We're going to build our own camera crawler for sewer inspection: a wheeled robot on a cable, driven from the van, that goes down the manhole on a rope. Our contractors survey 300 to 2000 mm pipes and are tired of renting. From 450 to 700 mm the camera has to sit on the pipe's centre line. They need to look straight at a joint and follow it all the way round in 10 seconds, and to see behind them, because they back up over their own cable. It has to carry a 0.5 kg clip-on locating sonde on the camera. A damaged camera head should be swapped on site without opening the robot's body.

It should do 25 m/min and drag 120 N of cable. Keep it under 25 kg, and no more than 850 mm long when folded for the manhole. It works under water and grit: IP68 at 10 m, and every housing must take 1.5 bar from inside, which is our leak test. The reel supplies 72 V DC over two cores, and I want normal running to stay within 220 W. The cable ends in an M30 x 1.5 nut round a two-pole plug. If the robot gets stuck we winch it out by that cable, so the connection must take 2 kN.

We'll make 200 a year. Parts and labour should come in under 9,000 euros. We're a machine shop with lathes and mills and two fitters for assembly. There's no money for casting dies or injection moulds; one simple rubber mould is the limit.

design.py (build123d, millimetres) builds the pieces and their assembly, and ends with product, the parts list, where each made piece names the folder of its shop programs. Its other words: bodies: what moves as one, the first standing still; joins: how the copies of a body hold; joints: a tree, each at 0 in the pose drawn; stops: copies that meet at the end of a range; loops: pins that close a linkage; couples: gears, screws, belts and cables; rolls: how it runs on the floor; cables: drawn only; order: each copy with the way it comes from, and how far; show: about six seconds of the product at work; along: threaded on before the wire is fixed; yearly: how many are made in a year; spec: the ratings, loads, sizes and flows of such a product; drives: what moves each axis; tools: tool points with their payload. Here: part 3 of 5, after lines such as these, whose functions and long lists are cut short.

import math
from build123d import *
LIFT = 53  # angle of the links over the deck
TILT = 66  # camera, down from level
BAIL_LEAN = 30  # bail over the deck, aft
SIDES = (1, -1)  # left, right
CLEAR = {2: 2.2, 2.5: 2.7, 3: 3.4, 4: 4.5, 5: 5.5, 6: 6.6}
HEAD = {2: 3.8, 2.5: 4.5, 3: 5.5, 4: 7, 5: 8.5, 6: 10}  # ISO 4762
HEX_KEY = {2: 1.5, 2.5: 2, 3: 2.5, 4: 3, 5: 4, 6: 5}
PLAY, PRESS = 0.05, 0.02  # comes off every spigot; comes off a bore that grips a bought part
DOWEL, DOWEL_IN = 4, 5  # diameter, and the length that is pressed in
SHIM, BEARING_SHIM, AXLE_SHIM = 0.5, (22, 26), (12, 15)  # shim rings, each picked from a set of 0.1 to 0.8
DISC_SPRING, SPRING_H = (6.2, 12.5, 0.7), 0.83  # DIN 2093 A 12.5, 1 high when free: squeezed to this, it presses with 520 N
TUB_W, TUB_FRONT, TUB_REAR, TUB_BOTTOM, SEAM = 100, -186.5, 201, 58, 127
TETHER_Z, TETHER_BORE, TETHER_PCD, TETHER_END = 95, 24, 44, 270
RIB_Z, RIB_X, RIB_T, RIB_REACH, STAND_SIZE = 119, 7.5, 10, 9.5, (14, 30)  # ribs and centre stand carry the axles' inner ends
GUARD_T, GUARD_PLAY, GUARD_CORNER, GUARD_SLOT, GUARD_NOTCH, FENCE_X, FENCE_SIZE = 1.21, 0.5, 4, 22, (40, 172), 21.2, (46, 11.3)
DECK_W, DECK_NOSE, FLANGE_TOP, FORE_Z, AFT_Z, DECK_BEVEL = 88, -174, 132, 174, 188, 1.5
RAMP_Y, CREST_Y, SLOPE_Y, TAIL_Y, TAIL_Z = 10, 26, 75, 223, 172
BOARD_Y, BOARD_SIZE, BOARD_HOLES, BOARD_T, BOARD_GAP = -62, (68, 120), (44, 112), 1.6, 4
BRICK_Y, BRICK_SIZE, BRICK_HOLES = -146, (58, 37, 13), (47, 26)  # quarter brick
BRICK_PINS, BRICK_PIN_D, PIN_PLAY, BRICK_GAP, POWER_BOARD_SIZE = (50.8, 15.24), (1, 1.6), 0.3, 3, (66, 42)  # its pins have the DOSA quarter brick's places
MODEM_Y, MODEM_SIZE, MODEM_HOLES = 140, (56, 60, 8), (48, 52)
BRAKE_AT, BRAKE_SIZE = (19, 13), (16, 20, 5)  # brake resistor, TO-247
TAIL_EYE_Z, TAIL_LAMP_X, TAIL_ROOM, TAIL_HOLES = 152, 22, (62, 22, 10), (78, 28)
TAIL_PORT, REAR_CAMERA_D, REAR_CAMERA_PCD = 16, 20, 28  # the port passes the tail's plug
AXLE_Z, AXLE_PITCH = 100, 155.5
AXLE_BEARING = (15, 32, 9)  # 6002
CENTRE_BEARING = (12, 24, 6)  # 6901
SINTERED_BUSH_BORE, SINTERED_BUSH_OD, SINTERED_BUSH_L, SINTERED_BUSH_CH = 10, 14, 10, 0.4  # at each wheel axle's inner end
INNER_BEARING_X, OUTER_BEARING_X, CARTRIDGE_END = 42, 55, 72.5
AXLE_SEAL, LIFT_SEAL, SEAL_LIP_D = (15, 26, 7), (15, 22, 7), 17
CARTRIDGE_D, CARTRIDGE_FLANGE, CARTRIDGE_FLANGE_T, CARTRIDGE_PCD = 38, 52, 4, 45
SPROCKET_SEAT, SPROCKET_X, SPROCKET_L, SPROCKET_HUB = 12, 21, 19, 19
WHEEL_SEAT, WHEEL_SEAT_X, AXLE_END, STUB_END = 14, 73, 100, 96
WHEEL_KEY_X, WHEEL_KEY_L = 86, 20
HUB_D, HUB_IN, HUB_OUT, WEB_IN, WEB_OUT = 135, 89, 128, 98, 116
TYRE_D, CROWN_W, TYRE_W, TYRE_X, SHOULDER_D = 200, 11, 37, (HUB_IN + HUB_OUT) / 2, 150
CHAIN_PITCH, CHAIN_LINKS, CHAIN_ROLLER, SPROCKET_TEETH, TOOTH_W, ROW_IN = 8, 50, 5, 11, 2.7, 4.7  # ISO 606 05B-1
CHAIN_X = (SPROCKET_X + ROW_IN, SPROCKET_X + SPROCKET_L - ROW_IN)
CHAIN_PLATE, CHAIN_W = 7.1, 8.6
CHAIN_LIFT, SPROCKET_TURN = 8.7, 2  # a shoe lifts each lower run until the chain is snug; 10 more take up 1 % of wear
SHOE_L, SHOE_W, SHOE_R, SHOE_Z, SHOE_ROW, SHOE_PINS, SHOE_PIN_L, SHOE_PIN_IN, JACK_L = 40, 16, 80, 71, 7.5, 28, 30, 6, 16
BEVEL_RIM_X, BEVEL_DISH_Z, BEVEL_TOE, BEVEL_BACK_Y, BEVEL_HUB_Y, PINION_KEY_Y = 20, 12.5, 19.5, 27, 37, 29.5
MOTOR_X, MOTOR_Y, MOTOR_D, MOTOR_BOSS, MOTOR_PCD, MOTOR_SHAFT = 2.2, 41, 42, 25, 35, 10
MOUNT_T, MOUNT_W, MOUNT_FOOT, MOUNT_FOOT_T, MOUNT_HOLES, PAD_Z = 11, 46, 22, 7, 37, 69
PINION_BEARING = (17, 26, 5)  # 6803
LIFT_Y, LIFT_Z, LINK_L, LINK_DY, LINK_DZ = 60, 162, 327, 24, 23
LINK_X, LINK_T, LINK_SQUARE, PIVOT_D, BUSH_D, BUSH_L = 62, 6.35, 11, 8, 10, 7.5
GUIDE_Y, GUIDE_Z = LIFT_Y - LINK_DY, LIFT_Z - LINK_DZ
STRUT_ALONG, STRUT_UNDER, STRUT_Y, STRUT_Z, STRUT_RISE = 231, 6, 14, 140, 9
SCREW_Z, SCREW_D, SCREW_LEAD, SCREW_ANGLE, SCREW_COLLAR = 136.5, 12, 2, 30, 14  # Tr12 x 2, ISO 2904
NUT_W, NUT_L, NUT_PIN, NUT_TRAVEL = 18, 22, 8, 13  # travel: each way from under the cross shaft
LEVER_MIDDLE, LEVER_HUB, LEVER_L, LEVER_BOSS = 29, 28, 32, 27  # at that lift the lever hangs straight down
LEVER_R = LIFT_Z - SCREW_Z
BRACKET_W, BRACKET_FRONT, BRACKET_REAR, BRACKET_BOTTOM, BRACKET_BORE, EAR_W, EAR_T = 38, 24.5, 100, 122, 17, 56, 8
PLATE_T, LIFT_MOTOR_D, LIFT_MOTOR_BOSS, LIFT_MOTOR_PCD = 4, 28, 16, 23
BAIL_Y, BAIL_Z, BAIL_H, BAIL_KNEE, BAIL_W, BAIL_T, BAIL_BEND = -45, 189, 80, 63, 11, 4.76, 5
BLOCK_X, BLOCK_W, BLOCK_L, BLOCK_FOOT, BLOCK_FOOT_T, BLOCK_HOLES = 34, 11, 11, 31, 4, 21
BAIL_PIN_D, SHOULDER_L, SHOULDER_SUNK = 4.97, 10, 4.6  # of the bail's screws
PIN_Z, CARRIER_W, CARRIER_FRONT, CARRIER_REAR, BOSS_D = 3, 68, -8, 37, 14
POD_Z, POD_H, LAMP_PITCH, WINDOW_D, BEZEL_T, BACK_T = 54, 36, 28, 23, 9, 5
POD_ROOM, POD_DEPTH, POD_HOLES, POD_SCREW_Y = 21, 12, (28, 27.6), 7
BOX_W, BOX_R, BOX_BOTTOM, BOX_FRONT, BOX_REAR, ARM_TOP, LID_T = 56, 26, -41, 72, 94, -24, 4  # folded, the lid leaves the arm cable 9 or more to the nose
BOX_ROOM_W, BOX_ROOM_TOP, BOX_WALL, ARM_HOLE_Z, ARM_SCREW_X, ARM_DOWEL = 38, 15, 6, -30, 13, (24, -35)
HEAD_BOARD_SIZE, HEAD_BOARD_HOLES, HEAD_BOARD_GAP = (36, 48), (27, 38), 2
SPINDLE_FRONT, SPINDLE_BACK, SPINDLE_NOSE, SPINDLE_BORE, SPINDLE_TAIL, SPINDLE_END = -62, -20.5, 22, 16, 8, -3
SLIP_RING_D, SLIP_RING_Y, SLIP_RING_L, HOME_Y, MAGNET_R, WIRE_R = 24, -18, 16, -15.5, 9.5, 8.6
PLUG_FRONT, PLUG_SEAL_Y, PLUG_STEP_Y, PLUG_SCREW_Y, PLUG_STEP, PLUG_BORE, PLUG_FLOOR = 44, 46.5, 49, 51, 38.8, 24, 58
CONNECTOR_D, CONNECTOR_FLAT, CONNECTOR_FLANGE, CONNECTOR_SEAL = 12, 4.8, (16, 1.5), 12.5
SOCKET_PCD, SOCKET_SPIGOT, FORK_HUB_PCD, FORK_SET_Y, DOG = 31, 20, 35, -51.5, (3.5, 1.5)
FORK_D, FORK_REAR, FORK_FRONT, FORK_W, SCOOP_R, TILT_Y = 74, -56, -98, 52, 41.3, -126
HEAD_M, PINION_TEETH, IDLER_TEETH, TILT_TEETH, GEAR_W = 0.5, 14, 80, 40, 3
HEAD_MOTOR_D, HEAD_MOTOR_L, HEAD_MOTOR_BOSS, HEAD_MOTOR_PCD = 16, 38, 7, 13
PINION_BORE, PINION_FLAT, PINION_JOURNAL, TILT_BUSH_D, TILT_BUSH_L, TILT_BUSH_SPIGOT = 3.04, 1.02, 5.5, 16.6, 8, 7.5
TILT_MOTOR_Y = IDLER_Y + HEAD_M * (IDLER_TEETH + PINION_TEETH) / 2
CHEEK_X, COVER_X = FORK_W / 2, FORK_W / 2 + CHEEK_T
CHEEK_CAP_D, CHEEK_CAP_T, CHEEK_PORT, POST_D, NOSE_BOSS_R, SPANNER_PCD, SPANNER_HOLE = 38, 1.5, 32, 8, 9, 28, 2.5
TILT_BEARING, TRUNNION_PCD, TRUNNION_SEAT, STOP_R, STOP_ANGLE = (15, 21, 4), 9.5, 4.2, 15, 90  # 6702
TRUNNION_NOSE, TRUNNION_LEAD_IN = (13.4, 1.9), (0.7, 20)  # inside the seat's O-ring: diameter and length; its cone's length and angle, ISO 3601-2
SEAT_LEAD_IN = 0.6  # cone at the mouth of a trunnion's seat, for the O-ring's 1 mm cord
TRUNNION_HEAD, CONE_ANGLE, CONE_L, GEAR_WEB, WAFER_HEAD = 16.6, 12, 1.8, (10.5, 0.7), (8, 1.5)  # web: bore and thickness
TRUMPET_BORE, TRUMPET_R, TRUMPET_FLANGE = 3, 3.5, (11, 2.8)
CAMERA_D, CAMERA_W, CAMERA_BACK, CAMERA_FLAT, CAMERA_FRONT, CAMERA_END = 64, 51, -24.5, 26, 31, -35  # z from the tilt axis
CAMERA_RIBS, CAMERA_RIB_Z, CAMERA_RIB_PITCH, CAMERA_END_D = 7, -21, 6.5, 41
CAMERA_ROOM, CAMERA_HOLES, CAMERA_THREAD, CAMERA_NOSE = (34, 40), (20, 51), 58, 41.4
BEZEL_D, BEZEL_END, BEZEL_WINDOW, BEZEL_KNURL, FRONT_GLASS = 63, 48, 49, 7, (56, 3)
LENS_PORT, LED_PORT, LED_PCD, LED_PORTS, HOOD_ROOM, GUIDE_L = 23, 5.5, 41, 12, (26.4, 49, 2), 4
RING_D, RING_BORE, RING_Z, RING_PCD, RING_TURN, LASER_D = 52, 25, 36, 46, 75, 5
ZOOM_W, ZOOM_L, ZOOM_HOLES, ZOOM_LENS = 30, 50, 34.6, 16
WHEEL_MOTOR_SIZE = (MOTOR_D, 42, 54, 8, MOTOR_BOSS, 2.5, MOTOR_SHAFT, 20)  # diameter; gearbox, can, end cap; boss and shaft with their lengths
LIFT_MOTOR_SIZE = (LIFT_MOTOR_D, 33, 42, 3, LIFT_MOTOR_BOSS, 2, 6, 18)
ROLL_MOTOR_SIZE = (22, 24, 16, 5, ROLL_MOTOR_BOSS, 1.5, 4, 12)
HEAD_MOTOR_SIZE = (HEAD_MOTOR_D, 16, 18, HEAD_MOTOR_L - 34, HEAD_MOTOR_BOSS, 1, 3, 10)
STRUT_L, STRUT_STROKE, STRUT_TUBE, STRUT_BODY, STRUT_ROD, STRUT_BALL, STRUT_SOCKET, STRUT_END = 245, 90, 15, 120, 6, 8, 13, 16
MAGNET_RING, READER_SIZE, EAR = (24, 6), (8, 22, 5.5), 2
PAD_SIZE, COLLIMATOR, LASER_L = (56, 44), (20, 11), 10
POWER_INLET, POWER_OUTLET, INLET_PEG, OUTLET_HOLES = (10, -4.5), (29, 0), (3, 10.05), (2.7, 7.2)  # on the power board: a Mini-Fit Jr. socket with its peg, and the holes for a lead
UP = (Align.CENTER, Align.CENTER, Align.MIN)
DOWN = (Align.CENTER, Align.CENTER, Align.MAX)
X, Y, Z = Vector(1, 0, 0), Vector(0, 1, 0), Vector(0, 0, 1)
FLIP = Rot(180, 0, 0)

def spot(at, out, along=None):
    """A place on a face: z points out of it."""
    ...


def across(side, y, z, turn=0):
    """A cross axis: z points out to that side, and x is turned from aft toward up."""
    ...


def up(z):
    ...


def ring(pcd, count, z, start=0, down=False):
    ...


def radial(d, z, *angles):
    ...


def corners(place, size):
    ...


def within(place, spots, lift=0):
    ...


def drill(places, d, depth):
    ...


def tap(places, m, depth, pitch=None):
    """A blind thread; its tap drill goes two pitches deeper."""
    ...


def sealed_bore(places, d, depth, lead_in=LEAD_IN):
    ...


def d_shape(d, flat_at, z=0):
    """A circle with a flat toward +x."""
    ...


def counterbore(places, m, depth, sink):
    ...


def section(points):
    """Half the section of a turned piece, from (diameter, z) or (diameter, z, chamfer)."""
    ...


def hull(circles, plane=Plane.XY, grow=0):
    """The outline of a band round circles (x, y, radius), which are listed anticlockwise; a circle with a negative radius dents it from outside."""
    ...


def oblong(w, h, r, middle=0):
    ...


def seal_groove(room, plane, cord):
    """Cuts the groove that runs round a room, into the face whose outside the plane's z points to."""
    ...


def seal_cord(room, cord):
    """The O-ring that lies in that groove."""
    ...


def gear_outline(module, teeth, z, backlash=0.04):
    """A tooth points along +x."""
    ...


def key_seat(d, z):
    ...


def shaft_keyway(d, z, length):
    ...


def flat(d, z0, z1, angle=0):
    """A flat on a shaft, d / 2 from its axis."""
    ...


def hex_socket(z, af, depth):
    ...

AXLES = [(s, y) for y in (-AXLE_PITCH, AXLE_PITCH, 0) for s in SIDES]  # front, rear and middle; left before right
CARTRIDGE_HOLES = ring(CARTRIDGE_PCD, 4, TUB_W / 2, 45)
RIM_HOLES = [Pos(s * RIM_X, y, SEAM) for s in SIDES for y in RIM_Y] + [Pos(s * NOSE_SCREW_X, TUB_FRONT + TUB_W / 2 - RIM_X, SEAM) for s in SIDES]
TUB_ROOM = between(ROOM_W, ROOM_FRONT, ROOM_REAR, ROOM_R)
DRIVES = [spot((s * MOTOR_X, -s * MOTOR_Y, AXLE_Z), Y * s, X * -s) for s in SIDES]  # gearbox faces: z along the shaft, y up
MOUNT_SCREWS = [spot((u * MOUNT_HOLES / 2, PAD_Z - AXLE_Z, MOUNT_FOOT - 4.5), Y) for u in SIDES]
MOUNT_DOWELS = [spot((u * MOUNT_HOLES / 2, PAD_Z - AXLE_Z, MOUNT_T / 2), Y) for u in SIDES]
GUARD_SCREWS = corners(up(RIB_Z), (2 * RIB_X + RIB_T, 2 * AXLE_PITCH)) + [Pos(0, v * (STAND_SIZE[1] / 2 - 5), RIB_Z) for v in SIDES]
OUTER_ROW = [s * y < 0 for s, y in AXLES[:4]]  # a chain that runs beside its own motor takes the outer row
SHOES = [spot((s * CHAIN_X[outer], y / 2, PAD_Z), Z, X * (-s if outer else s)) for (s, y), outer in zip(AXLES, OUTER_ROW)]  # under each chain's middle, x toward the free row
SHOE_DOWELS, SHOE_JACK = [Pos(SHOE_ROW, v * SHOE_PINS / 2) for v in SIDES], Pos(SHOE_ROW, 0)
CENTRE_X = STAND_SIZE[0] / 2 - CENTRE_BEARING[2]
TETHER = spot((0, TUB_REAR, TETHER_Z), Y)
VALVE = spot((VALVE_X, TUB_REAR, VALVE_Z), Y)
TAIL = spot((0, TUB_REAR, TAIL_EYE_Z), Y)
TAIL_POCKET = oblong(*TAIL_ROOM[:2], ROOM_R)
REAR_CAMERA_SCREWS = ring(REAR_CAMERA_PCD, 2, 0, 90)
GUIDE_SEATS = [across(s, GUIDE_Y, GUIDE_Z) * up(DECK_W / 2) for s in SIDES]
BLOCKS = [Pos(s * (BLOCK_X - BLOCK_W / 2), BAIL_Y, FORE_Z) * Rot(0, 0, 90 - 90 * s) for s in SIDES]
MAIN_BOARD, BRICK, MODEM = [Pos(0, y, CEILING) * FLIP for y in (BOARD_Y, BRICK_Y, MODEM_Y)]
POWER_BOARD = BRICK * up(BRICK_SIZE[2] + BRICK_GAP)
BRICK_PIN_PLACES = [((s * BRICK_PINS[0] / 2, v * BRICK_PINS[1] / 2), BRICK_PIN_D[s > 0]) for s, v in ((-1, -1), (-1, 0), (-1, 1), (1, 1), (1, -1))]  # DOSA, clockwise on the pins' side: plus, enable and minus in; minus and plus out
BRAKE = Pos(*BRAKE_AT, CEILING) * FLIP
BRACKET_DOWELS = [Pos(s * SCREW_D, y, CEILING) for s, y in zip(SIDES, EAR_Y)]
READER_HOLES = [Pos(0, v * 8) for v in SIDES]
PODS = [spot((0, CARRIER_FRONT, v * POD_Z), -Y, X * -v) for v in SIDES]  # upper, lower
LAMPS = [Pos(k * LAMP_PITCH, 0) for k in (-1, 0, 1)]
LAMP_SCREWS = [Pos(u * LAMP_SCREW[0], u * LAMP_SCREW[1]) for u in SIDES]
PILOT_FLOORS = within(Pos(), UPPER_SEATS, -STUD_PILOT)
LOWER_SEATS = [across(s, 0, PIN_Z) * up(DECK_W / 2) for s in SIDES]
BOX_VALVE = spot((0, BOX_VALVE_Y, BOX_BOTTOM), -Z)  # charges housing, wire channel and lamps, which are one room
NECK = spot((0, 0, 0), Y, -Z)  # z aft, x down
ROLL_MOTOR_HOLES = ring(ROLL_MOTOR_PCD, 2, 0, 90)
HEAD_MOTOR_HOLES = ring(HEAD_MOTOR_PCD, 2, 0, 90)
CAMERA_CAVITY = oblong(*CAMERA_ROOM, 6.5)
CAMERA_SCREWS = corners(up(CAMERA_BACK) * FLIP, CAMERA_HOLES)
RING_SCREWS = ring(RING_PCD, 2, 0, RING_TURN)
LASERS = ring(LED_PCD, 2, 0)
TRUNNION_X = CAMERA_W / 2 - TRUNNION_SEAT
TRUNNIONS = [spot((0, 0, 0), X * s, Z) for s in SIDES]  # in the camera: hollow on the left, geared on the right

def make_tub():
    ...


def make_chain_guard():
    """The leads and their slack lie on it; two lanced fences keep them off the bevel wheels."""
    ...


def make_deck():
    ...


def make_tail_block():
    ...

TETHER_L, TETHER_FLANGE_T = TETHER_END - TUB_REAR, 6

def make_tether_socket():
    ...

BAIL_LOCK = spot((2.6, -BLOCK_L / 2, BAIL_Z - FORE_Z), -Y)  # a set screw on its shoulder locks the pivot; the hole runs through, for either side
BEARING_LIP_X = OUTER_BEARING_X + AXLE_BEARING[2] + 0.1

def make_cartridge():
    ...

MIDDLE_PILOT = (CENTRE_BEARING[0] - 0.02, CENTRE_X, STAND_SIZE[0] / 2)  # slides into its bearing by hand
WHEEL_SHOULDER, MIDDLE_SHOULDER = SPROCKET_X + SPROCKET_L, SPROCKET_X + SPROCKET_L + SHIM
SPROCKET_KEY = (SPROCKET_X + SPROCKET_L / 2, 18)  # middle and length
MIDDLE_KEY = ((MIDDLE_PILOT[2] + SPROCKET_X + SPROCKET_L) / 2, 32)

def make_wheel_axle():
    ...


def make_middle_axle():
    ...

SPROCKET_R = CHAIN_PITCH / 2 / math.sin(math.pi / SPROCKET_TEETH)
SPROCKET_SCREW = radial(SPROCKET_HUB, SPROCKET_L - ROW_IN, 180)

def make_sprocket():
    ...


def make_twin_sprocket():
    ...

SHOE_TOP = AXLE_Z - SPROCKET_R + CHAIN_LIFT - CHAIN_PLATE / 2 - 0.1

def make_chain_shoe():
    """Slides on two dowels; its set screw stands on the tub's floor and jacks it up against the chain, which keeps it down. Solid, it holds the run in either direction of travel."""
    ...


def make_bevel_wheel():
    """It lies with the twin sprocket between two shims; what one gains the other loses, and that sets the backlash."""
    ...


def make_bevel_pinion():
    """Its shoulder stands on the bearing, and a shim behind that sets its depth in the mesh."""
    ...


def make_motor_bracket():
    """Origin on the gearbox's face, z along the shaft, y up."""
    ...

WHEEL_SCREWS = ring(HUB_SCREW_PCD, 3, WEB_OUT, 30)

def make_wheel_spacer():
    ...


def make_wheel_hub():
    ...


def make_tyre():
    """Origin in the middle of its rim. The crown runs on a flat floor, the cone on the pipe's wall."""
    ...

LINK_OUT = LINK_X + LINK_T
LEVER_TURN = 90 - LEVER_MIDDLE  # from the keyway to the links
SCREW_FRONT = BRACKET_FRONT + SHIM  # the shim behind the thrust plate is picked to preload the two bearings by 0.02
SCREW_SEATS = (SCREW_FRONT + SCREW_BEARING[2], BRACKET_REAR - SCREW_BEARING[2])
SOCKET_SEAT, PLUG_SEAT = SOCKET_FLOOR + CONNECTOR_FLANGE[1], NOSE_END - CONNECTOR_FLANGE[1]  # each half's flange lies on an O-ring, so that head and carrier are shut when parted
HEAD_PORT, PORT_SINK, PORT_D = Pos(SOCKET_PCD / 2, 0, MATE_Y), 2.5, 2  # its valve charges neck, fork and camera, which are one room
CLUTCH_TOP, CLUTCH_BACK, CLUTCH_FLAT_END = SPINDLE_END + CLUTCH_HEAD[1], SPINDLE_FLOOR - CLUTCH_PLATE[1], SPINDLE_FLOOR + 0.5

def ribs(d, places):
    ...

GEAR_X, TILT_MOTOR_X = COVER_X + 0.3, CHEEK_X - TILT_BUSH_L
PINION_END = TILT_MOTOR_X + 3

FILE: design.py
TILT_BUSH_SECTION = [(HEAD_MOTOR_BOSS + PLAY, TILT_MOTOR_X), (TILT_BUSH_D, TILT_MOTOR_X, 0.3), (TILT_BUSH_D, CHEEK_X), (TILT_BUSH_SPIGOT - 0.02, CHEEK_X), (TILT_BUSH_SPIGOT - 0.02, COVER_X, 0.3),
                     (PINION_JOURNAL, COVER_X), (PINION_JOURNAL, TILT_MOTOR_X + 1.5), (HEAD_MOTOR_BOSS + PLAY, TILT_MOTOR_X + 1.5)]


def make_pinion_bush():
    """Between motor and cheek: it carries the pinion, so that the motor's shaft only turns it."""
    with BuildPart() as bush:
        revolve(section(TILT_BUSH_SECTION), Axis.Z)
        drill(within(up(CHEEK_X), HEAD_MOTOR_HOLES), CLEAR[2], TILT_BUSH_L)
    return bush.part


def make_pinion():
    with BuildPart() as pinion:  # bonded on the motor's D shaft
        extrude(gear_outline(HEAD_M, PINION_TEETH, GEAR_X), GEAR_W)
        with Locations(up(GEAR_X)):
            Cylinder((PINION_JOURNAL - 0.03) / 2, GEAR_X - PINION_END, align=DOWN)
        extrude(d_shape(PINION_BORE, PINION_FLAT), GEAR_X + GEAR_W, mode=Mode.SUBTRACT)
    return pinion.part


def make_idler():
    with BuildPart() as idler:
        extrude(gear_outline(HEAD_M, IDLER_TEETH, GEAR_X), GEAR_W)
        drill([up(GEAR_X + GEAR_W)], POST_D, GEAR_W)
    return idler.part


TRUNNION_D = TILT_BEARING[0] - 0.02
TRUNNION_BORE, TRUNNION_END = 4, COVER_X + 1
TRUNNION_STEP = TRUNNION_X + TRUNNION_NOSE[1]  # holds the O-ring that seals the trunnion in the camera


def trunnion_section(bore, head):
    nose, (lead, angle) = TRUNNION_NOSE[0], TRUNNION_LEAD_IN
    tip = nose - 2 * lead * math.tan(math.radians(angle))
    return [(bore, TRUNNION_X), (tip, TRUNNION_X), (nose, TRUNNION_X + lead), (nose, TRUNNION_STEP), (TRUNNION_D, TRUNNION_STEP, 0.3), (TRUNNION_D, COVER_X), (TRUNNION_HEAD, COVER_X), *head]


def cone_d(x):
    return TRUNNION_HEAD - 2 * (x - COVER_X) * math.tan(math.radians(CONE_ANGLE))


TRUNNION_SCREW_X, CONE_END, TRUMPET_SEAT, TRUMPET_D = TRUNNION_X + 6, COVER_X + CONE_L, TRUNNION_END - TRUMPET_FLANGE[1], TRUNNION_BORE + PLAY
WIRE_TRUNNION_SECTION = trunnion_section(TRUNNION_BORE, [(TRUNNION_HEAD, TRUNNION_END), (TRUMPET_FLANGE[0] + 0.1, TRUNNION_END), (TRUMPET_FLANGE[0] + 0.1, TRUMPET_SEAT), (TRUNNION_BORE, TRUMPET_SEAT)])
TRUMPET_SECTION = [(TRUMPET_BORE, CAMERA_ROOM[0] / 2), (TRUMPET_D, CAMERA_ROOM[0] / 2, 0.2), (TRUMPET_D, TRUMPET_SEAT), (TRUMPET_FLANGE[0], TRUMPET_SEAT), (TRUMPET_FLANGE[0], TRUNNION_END), (TRUMPET_BORE, TRUNNION_END)]


def make_wire_trunnion():
    with BuildPart() as trunnion:
        revolve(section(WIRE_TRUNNION_SECTION), Axis.Z)
        counterbore(ring(TRUNNION_PCD, 3, TRUNNION_END), 2, TRUNNION_END - TRUNNION_X, TRUNNION_END - TRUNNION_SCREW_X)
    return trunnion.part


def make_wire_trumpet():
    """Lines the way from the camera's room to the cover's; the wires bend over its flare and touch no metal."""
    with BuildPart() as trumpet:
        revolve(section(TRUMPET_SECTION), Axis.Z)
        fillet(trumpet.edges().group_by(Axis.Z)[-1].sort_by(SortBy.RADIUS)[0], TRUMPET_R)
    return trumpet.part


# Tilt clutch: a disc spring (520 N) presses the gear on the trunnion's cone. It slips at 2.4 N m, which is 55 N across the bezel.
WEB_X = CONE_END + 0.2
SPRING_X, GEAR_TOP = WEB_X + GEAR_WEB[1], GEAR_X + GEAR_W
GEAR_TRUNNION_SECTION = trunnion_section(3, [(cone_d(CONE_END), CONE_END), (3, CONE_END)])
TILT_GEAR_BORE = [(DISC_SPRING[1] + 0.2, GEAR_TOP), (DISC_SPRING[1] + 0.2, SPRING_X), (GEAR_WEB[0], SPRING_X), (GEAR_WEB[0], WEB_X), (cone_d(WEB_X), WEB_X), (cone_d(GEAR_X), GEAR_X)]


def make_gear_trunnion():
    with BuildPart() as trunnion:  # M3 through its middle
        revolve(section(GEAR_TRUNNION_SECTION), Axis.Z)
        counterbore(ring(TRUNNION_PCD, 3, CONE_END), 2, CONE_END - TRUNNION_X, CONE_END - TRUNNION_SCREW_X)
    return trunnion.part


def make_tilt_gear():
    with BuildPart() as gear:
        extrude(gear_outline(HEAD_M, TILT_TEETH, GEAR_X), GEAR_W)
        revolve(section([(0, GEAR_TOP), *TILT_GEAR_BORE, (0, GEAR_X)]), Axis.Z, mode=Mode.SUBTRACT)
    return gear.part


CAMERA_SECTION = [(0, CAMERA_BACK), (CAMERA_D, CAMERA_BACK, 0.5), (CAMERA_D, CAMERA_FRONT, 0.5), (CAMERA_THREAD - 2, CAMERA_FRONT), (CAMERA_THREAD - 2, CAMERA_FRONT + 2.2), (CAMERA_THREAD, CAMERA_FRONT + 2.2, 0.6),
                  (CAMERA_THREAD, CAMERA_NOSE, 0.7), (RING_D + 0.6, CAMERA_NOSE, 0.3), (RING_D + 0.6, RING_Z), (0, RING_Z)]
CAMERA_GROOVES = [CAMERA_RIB_Z + k * CAMERA_RIB_PITCH for k in range(CAMERA_RIBS)]
STOP_PINS = [t * Pos(STOP_R, 0, CAMERA_W / 2) for t in TRUNNIONS]

def make_camera_housing():
    """z is the line of sight, x the tilt axis."""
    with BuildPart() as housing:  # M58 x 1 takes the bezel
        revolve(section(CAMERA_SECTION), Axis.Z)
        ribs(CAMERA_D, CAMERA_GROOVES)
        for angle in (0, 180):
            flat(CAMERA_W, CAMERA_END, CAMERA_FLAT, angle)
        extrude(hull(CAMERA_CAVITY, Plane.XY.offset(CAMERA_BACK)), RING_Z - CAMERA_BACK, mode=Mode.SUBTRACT)
        seal_groove(CAMERA_CAVITY, Plane(up(CAMERA_BACK) * FLIP), 1.2)
        tap(CAMERA_SCREWS, 2.5, 6.5)
        tap(within(up(RING_Z), RING_SCREWS), 2, 4.5)
        drill(within(up(RING_Z), LASERS), LASER_D + 0.1, 6)
        sealed_bore([t * up(CAMERA_W / 2) for t in TRUNNIONS], TILT_BEARING[0], TRUNNION_SEAT, SEAT_LEAD_IN)
        drill([t * up(CAMERA_W / 2) for t in TRUNNIONS], TRUNNION_BORE + 0.2, 9)
        drill([p for t in TRUNNIONS for p in within(t, ring(TRUNNION_PCD, 3, TRUNNION_X))], 2, 6)
        drill(STOP_PINS, 3 - PRESS, 4)
        drill(STOP_PINS, 2.8, 5)
    return housing.part


REAR_CAP_SECTION = [(0, CAMERA_END), (CAMERA_END_D, CAMERA_END), (CAMERA_D, CAMERA_BACK - 0.5), (CAMERA_D, CAMERA_BACK), (26, CAMERA_BACK, 0.5), (26, CAMERA_END + 5), (0, CAMERA_END + 5)]
ZOOM_SCREWS = ring(ZOOM_HOLES, 2, CAMERA_BACK, 90)


def make_rear_cap():
    with BuildPart() as cap:
        revolve(section(REAR_CAP_SECTION), Axis.Z)
        for angle in (0, 180):
            flat(CAMERA_W, CAMERA_END, CAMERA_FLAT, angle)
        counterbore(within(Pos(), CAMERA_SCREWS, CAMERA_BACK - CAMERA_END), 2.5, CAMERA_BACK - CAMERA_END, CAMERA_BACK - CAMERA_END - 2.5)
        tap(ZOOM_SCREWS, 2, 5)
    return cap.part


FRONT_GLASS_Z, HOOD_Z, HOOD_D, HOOD_SINK = BEZEL_END - 2 - FRONT_GLASS[1], RING_Z + BOARD_T, RING_D + 0.5, 2
HOOD_TOP, KNURL_Z = FRONT_GLASS_Z - 0.2, BEZEL_END - BEZEL_KNURL  # the glass floats on its O-ring, just over the hood
BEZEL_SECTION = [(BEZEL_WINDOW, BEZEL_END - 2), (FRONT_GLASS[0] + 0.2, BEZEL_END - 2), (FRONT_GLASS[0] + 0.2, FRONT_GLASS_Z), (CAMERA_THREAD + 0.2, FRONT_GLASS_Z), (CAMERA_THREAD + 0.2, CAMERA_NOSE - 0.15),
                 (CAMERA_THREAD, CAMERA_NOSE - 0.15), (CAMERA_THREAD, CAMERA_FRONT + 2.2), (CAMERA_THREAD + 0.3, CAMERA_FRONT + 2.2), (CAMERA_THREAD + 0.3, CAMERA_FRONT), (BEZEL_D, CAMERA_FRONT, 0.4),
                 (BEZEL_D, KNURL_Z - 1.1), (BEZEL_D - 1, KNURL_Z - 1.1), (BEZEL_D - 1, KNURL_Z), (BEZEL_D, KNURL_Z), (BEZEL_D, BEZEL_END, 2), (BEZEL_WINDOW, BEZEL_END, 1)]
GUIDES = [place for k, place in enumerate(ring(LED_PCD, LED_PORTS, HOOD_TOP - GUIDE_L)) if k % (LED_PORTS // 2)]  # the other two ports are the lasers'


def make_camera_bezel():
    with BuildPart() as bezel:  # a plain ring, knurled in front of its groove: it may stop at any angle
        revolve(section(BEZEL_SECTION), Axis.Z)
    return bezel.part


def make_lens_hood():
    """Backs the glass under water, is the inner wall of its O-ring's groove, and walls the lens off from the LEDs."""
    with BuildPart() as hood:
        revolve(section([(LENS_PORT, HOOD_Z), (HOOD_ROOM[0], HOOD_Z), (HOOD_ROOM[0], HOOD_Z + HOOD_ROOM[2]), (HOOD_ROOM[1], HOOD_Z + HOOD_ROOM[2]), (HOOD_ROOM[1], HOOD_Z), (HOOD_D, HOOD_Z),
                         (HOOD_D, HOOD_TOP), (LENS_PORT, HOOD_TOP)]), Axis.Z)
        drill(ring(LED_PCD, LED_PORTS, HOOD_TOP), LED_PORT, HOOD_TOP - HOOD_Z)
        counterbore(within(up(HOOD_TOP), RING_SCREWS), 2, HOOD_TOP - HOOD_Z, HOOD_SINK)
    return hood.part


# ================================================================ circuit boards
def make_main_board():
    with BuildPart() as board:
        extrude(hull(oblong(*BOARD_SIZE, 3)), BOARD_T)
        drill(corners(up(BOARD_T), BOARD_HOLES), 3.2, BOARD_T)
    return board.part


def make_power_board():
    with BuildPart() as board:
        extrude(hull(oblong(*POWER_BOARD_SIZE, 5)), BOARD_T)
        drill(corners(up(BOARD_T), BRICK_HOLES), 3.2, BOARD_T)
        for at, d in BRICK_PIN_PLACES:
            drill([Pos(*at, BOARD_T)], d + PIN_PLAY, BOARD_T)
        drill([Pos(*POWER_INLET, BOARD_T) * Pos(0, -INLET_PEG[1])], INLET_PEG[0], BOARD_T)
        drill([Pos(*POWER_OUTLET, BOARD_T) * Pos(0, v * OUTLET_HOLES[1] / 2) for v in SIDES], OUTLET_HOLES[0], BOARD_T)
    return board.part


def make_head_board():
    with BuildPart() as board:
        extrude(hull(oblong(*HEAD_BOARD_SIZE, 5)), BOARD_T)
        drill(corners(up(BOARD_T), HEAD_BOARD_HOLES), 2.2, BOARD_T)
    return board.part


def make_lamp_board():
    with BuildPart() as board:
        with BuildSketch():
            SlotCenterToCenter(2 * LAMP_PITCH, POD_ROOM - 0.6)
        extrude(amount=BOARD_T)
        drill(within(up(BOARD_T), LAMP_SCREWS), 2.7, BOARD_T)
    return board.part


def make_ring_board():
    with BuildPart() as board:
        Cylinder(RING_D / 2, BOARD_T, align=UP)
        drill([up(BOARD_T)], RING_BORE, BOARD_T)
        drill(within(up(BOARD_T), RING_SCREWS), 2.2, BOARD_T)
        with BuildSketch():
            with PolarLocations(RING_D / 2, 2):
                SlotCenterToCenter(RING_D - LED_PCD, LASER_D + 0.4)
        extrude(amount=BOARD_T, mode=Mode.SUBTRACT)
    return board.part


# ================================================================ bought: fasteners, bearings and seals
def turned(points):
    with BuildPart() as piece:
        revolve(section(points), Axis.Z)
    return piece.part


def make_cap_screw(m, length):
    with BuildPart() as screw:
        revolve(section([(0, -length), (m, -length, 0.12 * m), (m, 0), (HEAD[m], 0), (HEAD[m], m, 0.1 * m), (0, m)]), Axis.Z)
        hex_socket(m, HEX_KEY[m], 0.55 * m)
    return screw.part


def make_sunk_screw(m, length):
    with BuildPart() as screw:
        revolve(section([(0, -length), (m, -length, 0.1 * m), (m, -0.62 * m), (2.24 * m, 0), (0, 0)]), Axis.Z)
        hex_socket(0, 0.65 * m, 0.44 * m)
    return screw.part


def make_button_screw(m, length):
    with BuildPart() as screw:
        revolve(section([(0, -length), (m, -length, 0.12 * m), (m, 0), (1.9 * m, 0), (1.9 * m, 0.55 * m), (0, 0.55 * m)]), Axis.Z)
        fillet(screw.edges().group_by(Axis.Z)[-1], 0.47 * m)
        hex_socket(0.55 * m, 0.62 * m, 0.33 * m)
    return screw.part


def make_set_screw(m, length):
    with BuildPart() as screw:
        revolve(section([(0, -length), (m, -length, 0.12 * m), (m, 0), (0, 0)]), Axis.Z)
        hex_socket(0, m / 2, 0.39 * length)
    return screw.part


def make_dog_screw(m, length):
    with BuildPart() as screw:
        revolve(section([(0, -length), (DOG[0], -length), (DOG[0], DOG[1] - length), (m, DOG[1] - length, 0.12 * m), (m, 0), (0, 0)]), Axis.Z)
        hex_socket(0, m / 2, 0.3 * length)
    return screw.part


def make_wafer_screw(m, length):
    with BuildPart() as screw:
        revolve(section([(0, -length), (m, -length, 0.12 * m), (m, 0), (WAFER_HEAD[0], 0), (*WAFER_HEAD, 0.3), (0, WAFER_HEAD[1])]), Axis.Z)
        hex_socket(WAFER_HEAD[1], 2, 1.3)
    return screw.part


def make_strut_nut():
    with BuildPart() as nut:
        hexagon(10, 0, 5.2)
        revolve(section([(0, 5.2), (9.4, 5.2), (9.4, 7, 0.7), (0, 7)]), Axis.Z)
        drill([FLIP], 6, 7)
    return nut.part


def make_disc_spring():
    """As squeezed; its outer edge stands on z = 0."""
    bore, d, thick = DISC_SPRING
    return turned([(d, 0), (d, thick), (bore, SPRING_H), (bore, SPRING_H - thick)])


def make_shoulder_screw():
    with BuildPart() as screw:
        revolve(section([(0, -6.5), (4, -6.5, 0.4), (4, -1.5), (3, -1.5), (3, 0), (BAIL_PIN_D, 0), (BAIL_PIN_D, SHOULDER_L), (9, SHOULDER_L), (9, SHOULDER_L + 4, 0.4), (0, SHOULDER_L + 4)]), Axis.Z)
        hex_socket(SHOULDER_L + 4, 2.5, 2)
    return screw.part


def make_washer(bore, d, thick):
    return turned([(bore, 0), (d, 0), (d, thick), (bore, thick)])


def make_pin(d, length, bevel=0.3):
    return turned([(0, 0), (d, 0, bevel), (d, length, bevel), (0, length)])


def make_key(width, length):
    with BuildPart() as key:
        with BuildSketch():
            SlotOverall(length, width)
        extrude(amount=width)
    return key.part


def make_circlip(groove, thick, band, lug, gap, lug_w):
    r = groove / 2
    with BuildPart() as clip:
        with BuildSketch():
            with Locations((0, 0.2 * band)):
                Circle(r + 0.8 * band)
            with Locations((0, -0.6 * r)):
                Rectangle(gap + 2 * lug_w, r + lug, align=(Align.CENTER, Align.MAX))
            Circle(r + lug, mode=Mode.INTERSECT)
            Circle(r, mode=Mode.SUBTRACT)
            Rectangle(gap, r + 2 * lug, align=(Align.CENTER, Align.MAX), mode=Mode.SUBTRACT)
            with PolarLocations(r + lug / 2, 2, -90 - math.degrees((gap + lug_w) / (2 * r + lug)), 4 * math.degrees((gap + lug_w) / (2 * r + lug))):
                Circle(lug_w / 4, mode=Mode.SUBTRACT)
        extrude(amount=thick)
    return clip.part


def make_inner_ring(bore, d, width):
    race = bore + 0.32 * (d - bore)
    return turned([(bore, 0, 0.3), (race, 0), (race, width), (bore, width, 0.3)])


def make_outer_ring(bore, d, width):
    race = bore + 0.32 * (d - bore) + 0.1
    return turned([(race, 0), (d, 0, 0.3), (d, width, 0.3), (race, width)])


def make_bush():
    return turned([(PIVOT_D, 1 - BUSH_L), (BUSH_D, 1 - BUSH_L, 0.4), (BUSH_D, 0), (15, 0), (15, 1), (PIVOT_D, 1, 0.3)])


def make_sintered_bush_bush():
    with BuildPart() as bush:
        Cylinder(SINTERED_BUSH_OD / 2, SINTERED_BUSH_L, align=(Align.CENTER, Align.CENTER, Align.MIN))
        Cylinder(SINTERED_BUSH_BORE / 2, 3 * SINTERED_BUSH_L, mode=Mode.SUBTRACT)
        chamfer(bush.edges().filter_by(GeomType.CIRCLE), SINTERED_BUSH_CH)
    return bush.part


def make_twin_seal(d, bore, width):
    """Two short, stiff lips, back to back: one keeps the water out, the other the nitrogen in."""
    half = [(1, 0.1), (0.93, 0), (0.76, 0), (0.72, 0.4), (0.4, 0.4), (0.45, 0.08), (0.3, 0.04), (0, 0.2), (0.26, 0.4)]
    return turned([(d + a * (bore - d), b * width) for a, b in half + [(a, 1 - b) for a, b in half[::-1]]])


def make_o_ring(bore, cord):
    with BuildPart() as seal:
        Torus((bore + cord) / 2, cord / 2)
    return seal.part


def hexagon(af, z, height):
    with BuildSketch(Plane.XY.offset(z)) as nut:
        RegularPolygon(af / 2, 6, major_radius=False)
    extrude(nut.sketch, height)


def make_gland():
    with BuildPart() as gland:
        revolve(section([(0, -6), (12, -6, 0.7), (12, 6), (13.4, 6), (13.4, 19), (0, 19)]), Axis.Z)
        fillet(gland.edges().group_by(Axis.Z)[-1], 2.8)
        hexagon(14, 0, 4.6)
        hexagon(14, 5.6, 6.6)
        drill([up(19)], 6.5, 25)
    return gland.part


def make_fill_valve():
    with BuildPart() as valve:
        revolve(section([(0, -6), (8, -6, 0.6), (8, 6), (9.5, 6), (9.5, 16, 1), (0, 16)]), Axis.Z)
        hexagon(11, 0, 4)
    return valve.part


def make_head_valve():
    with BuildPart() as valve:
        revolve(section([(0, -6), (3, -6, 0.3), (3, 0), (5.5, 0), (5.5, PORT_SINK - 0.2, 0.3), (0, PORT_SINK - 0.2)]), Axis.Z)
        hex_socket(PORT_SINK - 0.2, 2, 1.3)
    return valve.part


# ================================================================ bought: drives
def gear_motor(size, holes, m, depth):
    """The gearbox's face lies on z = 0."""
    d, box, can, cap, boss, boss_l, shaft, _ = size
    with BuildPart() as motor:
        revolve(section([(0, -box - can - cap), (0.8 * d, -box - can - cap, 0.5), (0.8 * d, -box - can), (d - 0.3, -box - can, 0.6), (d - 0.3, -box), (d, -box), (d, 0, 0.3), (boss, 0), (boss, boss_l, 0.2), (0, boss_l)]), Axis.Z)
        drill([up(boss_l)], shaft + 0.1, boss_l + box / 4)
        drill(holes, m, depth)
    return motor.part


def motor_shaft(size):
    *_, shaft, length = size
    revolve(section([(0, -size[1] / 4), (shaft, -size[1] / 4), (shaft, length, 0.3), (0, length)]), Axis.Z)


WHEEL_MOTOR_HOLES, LIFT_MOTOR_HOLES = ring(MOTOR_PCD, 4, 0, 45), ring(LIFT_MOTOR_PCD, 4, 0, 45)


def make_wheel_motor():
    return gear_motor(WHEEL_MOTOR_SIZE, WHEEL_MOTOR_HOLES, 3, 7)


def make_wheel_motor_shaft():
    with BuildPart() as shaft:
        motor_shaft(WHEEL_MOTOR_SIZE)
        shaft_keyway(MOTOR_SHAFT, MOTOR_Y - PINION_KEY_Y, 16)
    return shaft.part


def make_lift_motor():
    return gear_motor(LIFT_MOTOR_SIZE, LIFT_MOTOR_HOLES, 2.5, 5)


def make_lift_motor_shaft():
    with BuildPart() as shaft:
        motor_shaft(LIFT_MOTOR_SIZE)
        flat(5, 4, LIFT_MOTOR_SIZE[-1])
    return shaft.part


def make_roll_motor():
    return gear_motor(ROLL_MOTOR_SIZE, ROLL_MOTOR_HOLES, 2.5, 4)


def make_roll_motor_shaft():
    with BuildPart() as shaft:
        motor_shaft(ROLL_MOTOR_SIZE)
        flat(3, 3, ROLL_MOTOR_SIZE[-1])
    return shaft.part


def make_head_motor():
    return gear_motor(HEAD_MOTOR_SIZE, HEAD_MOTOR_HOLES, 2, 4.5)


def make_head_motor_shaft():
    with BuildPart() as shaft:
        motor_shaft(HEAD_MOTOR_SIZE)
        flat(2, 3, HEAD_MOTOR_SIZE[-1])
    return shaft.part


CHAIN_WAY = [(0, 0, SPROCKET_R), (AXLE_PITCH / 2, SHOE_TOP - SHOE_R - AXLE_Z, -SHOE_R - CHAIN_PLATE / 2 - 0.1), (AXLE_PITCH, 0, SPROCKET_R)]


def chain_rollers():
    """From the top of the middle sprocket, a pitch from each to the next."""
    path = hull(CHAIN_WAY).face().outer_wire()
    along = path.param_at_point((0, SPROCKET_R))
    rollers = [path @ along]
    while len(rollers) < CHAIN_LINKS:
        for _ in range(3):
            along = (along + (CHAIN_PITCH - (path @ along - rollers[-1]).length) / path.length) % 1
        rollers.append(path @ along)
    return rollers


def make_chain():
    """From the middle sprocket to an end sprocket on +x, and back over its shoe."""
    rollers, pin = chain_rollers(), CHAIN_W / 2
    links = [Location((p + q) / 2, math.degrees(math.atan2((q - p).Y, (q - p).X))) for p, q in zip(rollers, rollers[1:] + rollers[:1])]
    with BuildPart() as chain:
        for places, z, thick in (links[::2], 1.5, 0.88), (links[1::2], 2.44, 0.75):
            with BuildSketch(Plane.XY.offset(z), Plane.XY.offset(-z - thick)):
                with Locations(*places):
                    SlotCenterToCenter(CHAIN_PITCH, CHAIN_PLATE)
            extrude(amount=thick)
        with Locations(*rollers):
            add(turned([(0, -pin), (2.3, -pin), (2.3, -2), (CHAIN_ROLLER, -2), (CHAIN_ROLLER, 2), (2.3, 2), (2.3, pin), (0, pin)]))
    return chain.part


def make_ball_stud(thread):
    with BuildPart() as stud:
        revolve(section([(0, -thread), (6, -thread, 0.6), (6, 0), (4.3, 0), (4.3, STRUT_RISE), (0, STRUT_RISE)]), Axis.Z)
        hexagon(8, 0, 3)
        with Locations(up(STRUT_RISE)):
            Sphere(STRUT_BALL / 2)
    return stud.part


def strut_end(body):
    """Origin in the ball; its stud lies toward -x."""
    with BuildPart() as end:
        with Locations(spot((-0.3 * STRUT_BALL, 0, 0), X)):
            Cylinder(STRUT_SOCKET / 2, STRUT_BALL, align=UP)
        fillet(end.faces().sort_by(Axis.X)[-1].edges(), 1.2)
        revolve(section([(0, 0.4 * STRUT_SOCKET), (8, 0.4 * STRUT_SOCKET), (8, STRUT_END), *body]), Axis.Z)
        Sphere(STRUT_BALL / 2 + 0.05, mode=Mode.SUBTRACT)
    return end.part


def make_strut_tube():
    mouth = STRUT_END + STRUT_BODY
    return strut_end([(STRUT_TUBE, STRUT_END, 2), (STRUT_TUBE, mouth, 1), (STRUT_ROD + 0.1, mouth), (STRUT_ROD + 0.1, STRUT_END + 6), (0, STRUT_END + 6)])


def make_strut_rod():
    tip = STRUT_L - STRUT_STROKE - STRUT_END - 8
    return strut_end([(STRUT_ROD, STRUT_END), (STRUT_ROD, tip), (0, tip)])


# ================================================================ bought: electrics and optics
def make_brick():
    with BuildPart() as brick:
        extrude(hull(oblong(*BRICK_SIZE[:2], 2)), BRICK_SIZE[2])
        drill(corners(up(BRICK_SIZE[2]), BRICK_HOLES), CLEAR[3], BRICK_SIZE[2])
        for at, d in BRICK_PIN_PLACES:
            with Locations((*at, BRICK_SIZE[2])):
                Cylinder(d / 2 + 0.5, BRICK_GAP, align=UP)
                Cylinder(d / 2, BRICK_GAP + BOARD_T + 1, align=UP)
    return brick.part


def make_modem():
    with BuildPart() as modem:
        extrude(hull(oblong(*MODEM_SIZE[:2], 2)), MODEM_SIZE[2])
        drill(corners(up(MODEM_SIZE[2]), MODEM_HOLES), CLEAR[3], MODEM_SIZE[2])
    return modem.part


def make_brake_resistor():
    with BuildPart() as resistor:
        Box(*BRAKE_SIZE, align=UP)
        drill([FLIP], CLEAR[3], BRAKE_SIZE[2])
    return resistor.part


def make_thermal_pad():
    with BuildPart() as pad:
        Box(*PAD_SIZE, BOARD_GAP + 0.5, align=DOWN)
    return pad.part


def make_reader():
    w, l, h = READER_SIZE
    with BuildPart() as reader:
        extrude(hull(oblong(w, l, 2)), EAR)
        Box(w, l / 2, h, align=UP)
        drill(within(up(EAR), READER_HOLES), CLEAR[2], EAR)
    return reader.part


def make_tether_connector():
    return turned([(0, -14), (11, -14), (11, -10), (16, -10, 0.6), (16, 0), (20, 0), (20, 2, 0.4), (12, 2), (12, 1), (0, 1)])


def panel_connector(wall, face):
    """Its flange lies on z = 0 and its nut behind the wall; face: the section of its mating end."""
    d, thick = CONNECTOR_FLANGE
    with BuildPart() as half:
        revolve(section([(0, -wall - 3.5), (CONNECTOR_D, -wall - 3.5, 0.6), (CONNECTOR_D, 0), (d, 0), (d, thick), *face]), Axis.Z)
        flat(2 * CONNECTOR_FLAT, -wall - 3.5, 0)
    return half.part


SOCKET_WALL, PLUG_WALL = BOX_FRONT + BOX_WALL - SOCKET_SEAT, PLUG_SEAT - PLUG_FLOOR


def make_receptacle():
    return panel_connector(SOCKET_WALL, [(8, CONNECTOR_FLANGE[1], 0.4), (8, -3.5), (0, -3.5)])


def make_head_connector():
    return panel_connector(PLUG_WALL, [(7.95, CONNECTOR_FLANGE[1]), (7.95, 7, 0.5), (0, 7)])


def make_connector_nut():
    with BuildPart() as nut:
        hexagon(14, 0, 2.5)
        drill([FLIP], CONNECTOR_D, 2.5)
    return nut.part


def make_tail_optic(d):
    """A sealed unit that is screwed in from outside."""
    return turned([(0, -14), (d, -14, 0.6), (d, 0), (d + 3, 0), (d + 3, 2, 0.5), (d - 3, 2), (d - 3, 1), (0, 1)])


def make_rear_camera():
    """Two ears hold it upright."""
    with BuildPart() as camera:
        ear, body = REAR_CAMERA_PCD / 2, REAR_CAMERA_D / 2 + 1.5
        extrude(hull([(body - 3, 0, 3), (0, ear, 3), (3 - body, 0, 3), (0, -ear, 3)]), EAR)
        add(make_tail_optic(REAR_CAMERA_D - PLAY))
        drill([up(EAR)], REAR_CAMERA_D - 3, 1)
        drill(within(up(EAR), REAR_CAMERA_SCREWS), CLEAR[2.5], EAR)
    return camera.part


FORK_PLUG_D, FORK_PLUG_Y = 9, (-56, -38)
ROTOR_D = 15
ROTOR_SCREW = radial(ROTOR_D, (SPINDLE_BACK + SLIP_RING_Y) / 2, 90)


def make_slip_ring_rotor():
    with BuildPart() as rotor:
        add(make_washer(SPINDLE_TAIL, ROTOR_D, SLIP_RING_Y + SLIP_RING_L - SPINDLE_BACK).moved(up(SPINDLE_BACK)))
        drill(ROTOR_SCREW, 2, 6)
    return rotor.part


def make_collimator():
    d, h = COLLIMATOR
    return turned([(6, 0), (9, 0), (d, h - 2), (d, h), (0, h), (0, 3.5), (6, 3.5)])


def make_zoom_block():
    with BuildPart() as block:
        extrude(hull(oblong(ZOOM_W, ZOOM_W, 2)), ZOOM_L)
        extrude(hull(oblong(7, ZOOM_HOLES + 4.6, 2)), EAR)
        revolve(section([(0, ZOOM_L), (22, ZOOM_L), (22, ZOOM_L + ZOOM_LENS, 0.5), (19, ZOOM_L + ZOOM_LENS), (12, ZOOM_L + ZOOM_LENS - 2), (0, ZOOM_L + ZOOM_LENS - 2)]), Axis.Z)
        drill(ring(ZOOM_HOLES, 2, EAR, 90), CLEAR[2], EAR)
    return block.part


# ================================================================ places in the crawler
def meshed(turn, teeth, mate):
    """How far a gear is turned when it meshes, on the far side of its mate's x, with a mate that is turned so far."""
    return 180 - turn * teeth / mate + 180 / mate


def on_link(y, z, x):
    return spot((x, y, z), -X, LINK_WAY)


LINK_WAY = Y.rotate(Axis.X, 180 - LIFT)
AXLE_TURNS = [270 + SPROCKET_TURN] * 2 + [270 - SPROCKET_TURN] * 2 + [90] * 2  # a gap of each middle sprocket is up
HOUSINGS = [across(s, y, AXLE_Z) for s, y in AXLES]
SHAFTS = [across(s, y, AXLE_Z, turn) for (s, y), turn in zip(AXLES, AXLE_TURNS)]
WHEELS, MIDDLES = SHAFTS[:4], SHAFTS[4:]
SPROCKETS = [w * (up(SPROCKET_X + SPROCKET_L) * FLIP if outer else up(SPROCKET_X)) for w, outer in zip(WHEELS, OUTER_ROW)]
CHAINS = [spot((s * CHAIN_X[outer], 0, AXLE_Z), X * (y / AXLE_PITCH), Y * (y / AXLE_PITCH)) for (s, y), outer in zip(AXLES, OUTER_ROW)]
MOTOR_SHAFTS = [drive * Rot(0, 0, 90) for drive in DRIVES]
PINIONS = [shaft * up(MOTOR_Y) * FLIP for shaft in MOTOR_SHAFTS]
LIFT_SHAFT = across(1, LIFT_Y, LIFT_Z, 180 - LIFT - LEVER_TURN)
CAPS = [across(s, LIFT_Y, LIFT_Z) for s in SIDES]
LEVER_WAY = Y.rotate(Axis.X, 270 + LEVER_MIDDLE - LIFT)
NUT_Y = LIFT_Y - LEVER_R * math.tan(math.radians(LIFT - LEVER_MIDDLE))
NUT = spot((0, NUT_Y, SCREW_Z), Y)
SLIDERS = [spot((s * NUT_W / 2, NUT_Y, SCREW_Z), X * s, LEVER_WAY) for s in SIDES]
SCREW = spot((0, 0, SCREW_Z), Y) * Rot(0, 0, 360 * (LIFT_Y - NUT_Y) / SCREW_LEAD)
SCREW_BEARINGS = [SCREW * up(SCREW_FRONT), SCREW * up(SCREW_SEATS[1])]
UPPER_LINKS = [on_link(LIFT_Y, LIFT_Z, x) for x in (LINK_OUT, -LINK_X)]
LOWER_LINKS = [on_link(GUIDE_Y, GUIDE_Z, x) for x in (LINK_OUT, -LINK_X)]
CARRIER = Pos(Vector(0, GUIDE_Y, GUIDE_Z - PIN_Z) + LINK_WAY * LINK_L)
STUDS = GUIDE_SEATS + within(CARRIER, LOWER_SEATS + PILOT_FLOORS)
PIVOTS = [across(s, p.position.Y, p.position.Z) for s, p in zip(SIDES * 3, STUDS)]
STRUT_TOP = (UPPER_LINKS[0] * Pos(STRUT_ALONG, -STRUT_UNDER)).position
STRUT_WAY = Vector(0, STRUT_TOP.Y - STRUT_Y, STRUT_TOP.Z - STRUT_Z).normalized()
STRUT_X = DECK_W / 2 + STRUT_RISE
TUBES = [spot((s * STRUT_X, STRUT_TOP.Y, STRUT_TOP.Z), -STRUT_WAY, X * -s) for s in SIDES]
RODS = [spot((s * STRUT_X, STRUT_Y, STRUT_Z), STRUT_WAY, X * s) for s in SIDES]
STRUT_HEADS = [across(s, STRUT_TOP.Y, STRUT_TOP.Z) for s in SIDES]
BAIL = spot((0, BAIL_Y, BAIL_Z), Y.rotate(Axis.X, BAIL_LEAN))
BAIL_PIVOTS = [across(s, BAIL_Y, BAIL_Z) * up(BLOCK_X) for s in SIDES]
LAMP_PODS = within(CARRIER, PODS)
WINDOWS = [pod * lamp for pod in LAMP_PODS for lamp in LAMPS]
ROLL = CARRIER * NECK
CHEEKS = [CARRIER * across(s, 0, 0) for s in SIDES]
CAMERA = CARRIER * Pos(0, TILT_Y, 0) * Rot(90 + TILT, 0, 0)
IDLER_TURN = meshed(180 + TILT, TILT_TEETH, IDLER_TEETH)
TILT_MOTOR = CHEEKS[1] * Pos(TILT_MOTOR_Y, 0)
TILT_PINION = CARRIER * across(-1, TILT_MOTOR_Y, 0, meshed(IDLER_TURN, IDLER_TEETH, PINION_TEETH))
CONNECTOR_NUTS = [ROLL * up(BOX_FRONT + BOX_WALL), ROLL * up(PLUG_FLOOR) * FLIP]
BAIL_LOCKS = [spot(((block * BAIL_LOCK).position.X, BAIL_Y - BLOCK_L / 2, BAIL_Z), -Y) for block in BLOCKS]
CLUTCH_SPRINGS = [ROLL * up(CLUTCH_BACK - k * DISC_SPRING[2]) * FLIP for k in range(2)]
CLUTCH_WASHER = CLUTCH_SPRINGS[1] * up(SPRING_H)
TILT_SPRING = CAMERA * TRUNNIONS[1] * up(SPRING_X)
TAIL_BACK = TAIL * up(TAIL_Y - TUB_REAR)


def at_each(places, piece, z=0):
    return [place * up(z) * piece for place in places]


def spread(places, spots):
    return [place * s for place in places for s in spots]


if __name__ == "__main__":
    assembly = Compound(children=[
        make_tub(),  # Tub-1
        *at_each(HOUSINGS, make_cartridge()),  # Cartridge
        *at_each(HOUSINGS, make_o_ring(35.5, 1.5), 46),  # Cartridge O-ring
        *at_each(spread(HOUSINGS, CARTRIDGE_HOLES), make_cap_screw(3, 8), CARTRIDGE_FLANGE_T),  # Cartridge screw
        *at_each(HOUSINGS, make_twin_seal(*AXLE_SEAL), BEARING_LIP_X + 0.2),  # Axle seal
        *at_each(spread(HOUSINGS, [up(INNER_BEARING_X), up(OUTER_BEARING_X)]), make_outer_ring(*AXLE_BEARING)),  # Axle bearing outer ring
        *at_each(spread(SHAFTS, [up(INNER_BEARING_X), up(OUTER_BEARING_X)]), make_inner_ring(*AXLE_BEARING)),  # Axle bearing inner ring
        *at_each(HOUSINGS[:4], make_sintered_bush_bush(), RIB_X),  # Pilot bearing

        *at_each(HOUSINGS[4:], make_outer_ring(*CENTRE_BEARING), CENTRE_X),  # Centre bearing outer ring
        *at_each(MIDDLES, make_inner_ring(*CENTRE_BEARING), CENTRE_X),  # Centre bearing inner ring
        *at_each(WHEELS, make_wheel_axle()),  # Wheel axle
        *at_each(MIDDLES, make_middle_axle()),  # Middle axle
        *at_each(spread(WHEELS, [key_seat(SPROCKET_SEAT, SPROCKET_KEY[0])]), make_key(4, SPROCKET_KEY[1])),  # Sprocket key
        *at_each(spread(MIDDLES, [key_seat(SPROCKET_SEAT, MIDDLE_KEY[0])]), make_key(4, MIDDLE_KEY[1])),  # Middle key
        *at_each(SPROCKETS, make_sprocket()),  # Sprocket
        *at_each(spread(SPROCKETS, SPROCKET_SCREW), make_set_screw(4, 4), (SPROCKET_SEAT - SPROCKET_HUB) / 2 + 4),  # Sprocket set screw
        *at_each(MIDDLES, make_twin_sprocket(), SPROCKET_X),  # Twin sprocket
        *at_each(MIDDLES, make_bevel_wheel(), MOTOR_X),  # Bevel wheel
        *at_each(spread(MIDDLES, [up(MIDDLE_PILOT[2]), up(WHEEL_SHOULDER)]), make_washer(*AXLE_SHIM, SHIM)),  # Axle shim
        *at_each(CHAINS, make_chain()),  # Chain
        *at_each(spread(SHOES, SHOE_DOWELS), make_pin(DOWEL, SHOE_PIN_L), -SHOE_PIN_IN),  # Shoe dowel
        *at_each(SHOES, make_chain_shoe()),  # Chain shoe
        *at_each(spread(SHOES, [SHOE_JACK]), make_set_screw(4, JACK_L), JACK_L),  # Shoe set screw
        *at_each(DRIVES, make_motor_bracket()),  # Motor bracket
        *at_each(spread(DRIVES, MOUNT_DOWELS) + BRACKET_DOWELS, make_pin(DOWEL, 2 * DOWEL_IN), -DOWEL_IN),  # Bracket dowel
        *at_each(spread(DRIVES, MOUNT_SCREWS), make_cap_screw(4, 12), MOUNT_FOOT_T),  # Motor bracket screw
        *at_each(DRIVES, make_wheel_motor()),  # Wheel motor
        *at_each(spread(DRIVES, WHEEL_MOTOR_HOLES), make_sunk_screw(3, 16), MOUNT_T),  # Wheel motor screw
        *at_each(MOTOR_SHAFTS, make_wheel_motor_shaft()),  # Wheel motor shaft
        *at_each(spread(MOTOR_SHAFTS, [key_seat(MOTOR_SHAFT, MOTOR_Y - PINION_KEY_Y)]), make_key(3, 16)),  # Pinion key
        *at_each(PINIONS, make_bevel_pinion()),  # Bevel pinion
        *at_each(DRIVES, make_outer_ring(*PINION_BEARING), MOUNT_T - PINION_BEARING[2]),  # Pinion bearing outer ring
        *at_each(MOTOR_SHAFTS, make_inner_ring(*PINION_BEARING), MOUNT_T - PINION_BEARING[2]),  # Pinion bearing inner ring
        *at_each(within(Pos(), DRIVES, MOUNT_T - PINION_BEARING[2] - SHIM) + [SCREW * up(BRACKET_FRONT)], make_washer(*BEARING_SHIM, SHIM)),  # Bearing shim
        up(RIB_Z) * make_chain_guard(),  # Chain guard-1
        *at_each(GUARD_SCREWS, make_button_screw(3, 6), GUARD_T),  # Guard screw
        *at_each(spread(WHEELS, [key_seat(WHEEL_SEAT, WHEEL_KEY_X)]), make_key(5, WHEEL_KEY_L)),  # Wheel key
        *at_each(WHEELS, make_wheel_spacer()),  # Wheel spacer
        *at_each(WHEELS, make_wheel_hub()),  # Wheel hub
        *at_each(WHEELS, make_tyre(), TYRE_X),  # Tyre
        *at_each(spread(WHEELS, WHEEL_SCREWS), make_cap_screw(5, 20), -6),  # Wheel screw
        *at_each(WHEELS, make_cap_screw(6, 20), WEB_OUT - 7),  # Wheel bolt
        TETHER * make_tether_socket(),  # Tether socket-1
        TETHER * up(-4) * make_o_ring(21.5, 1.5),  # Tether O-ring-1
        *at_each(within(TETHER, ring(TETHER_PCD, 4, 0, 45)), make_cap_screw(5, 14), TETHER_FLANGE_T),  # Tether screw
        TETHER * up(TETHER_L) * make_tether_connector(),  # Tether connector-1
        *at_each([VALVE, CARRIER * BOX_VALVE], make_fill_valve()),  # Fill valve
        up(SEAM) * seal_cord(TUB_ROOM, 2),  # Body seal-1
        make_deck(),  # Deck-1
        *at_each(RIM_HOLES, make_cap_screw(3, 12), FLANGE_TOP - SEAM),  # Rim screw
        MAIN_BOARD * make_main_board(),  # Main board-1
        MAIN_BOARD * make_thermal_pad(),  # Thermal pad-1
        *at_each(corners(MAIN_BOARD, BOARD_HOLES), make_cap_screw(3, 6), BOARD_T),  # Main board screw
        BRICK * make_brick(),  # Power converter-1
        *at_each(corners(BRICK, BRICK_HOLES), make_washer(3.2, 6, BRICK_GAP), BRICK_SIZE[2]),  # Board spacer
        POWER_BOARD * make_power_board(),  # Power board-1
        *at_each(corners(POWER_BOARD, BRICK_HOLES), make_cap_screw(3, 25), BOARD_T),  # Converter screw
        MODEM * make_modem(),  # Modem-1
        *at_each(corners(MODEM, MODEM_HOLES), make_cap_screw(3, 12), MODEM_SIZE[2]),  # Modem screw
        BRAKE * make_brake_resistor(),  # Brake resistor-1
        BRAKE * up(BRAKE_SIZE[2]) * make_cap_screw(3, 10),  # Resistor screw-1
        make_tail_block(),  # Tail block-1
        TAIL * FLIP * seal_cord(TAIL_POCKET, 1.2),  # Tail seal-1
        *at_each(corners(TAIL_BACK, TAIL_HOLES), make_cap_screw(3, 25), -3),  # Tail screw
        TAIL_BACK * make_rear_camera(),  # Rear camera-1
        *at_each(within(TAIL_BACK, REAR_CAMERA_SCREWS), make_cap_screw(2.5, 6), EAR),  # Rear camera screw
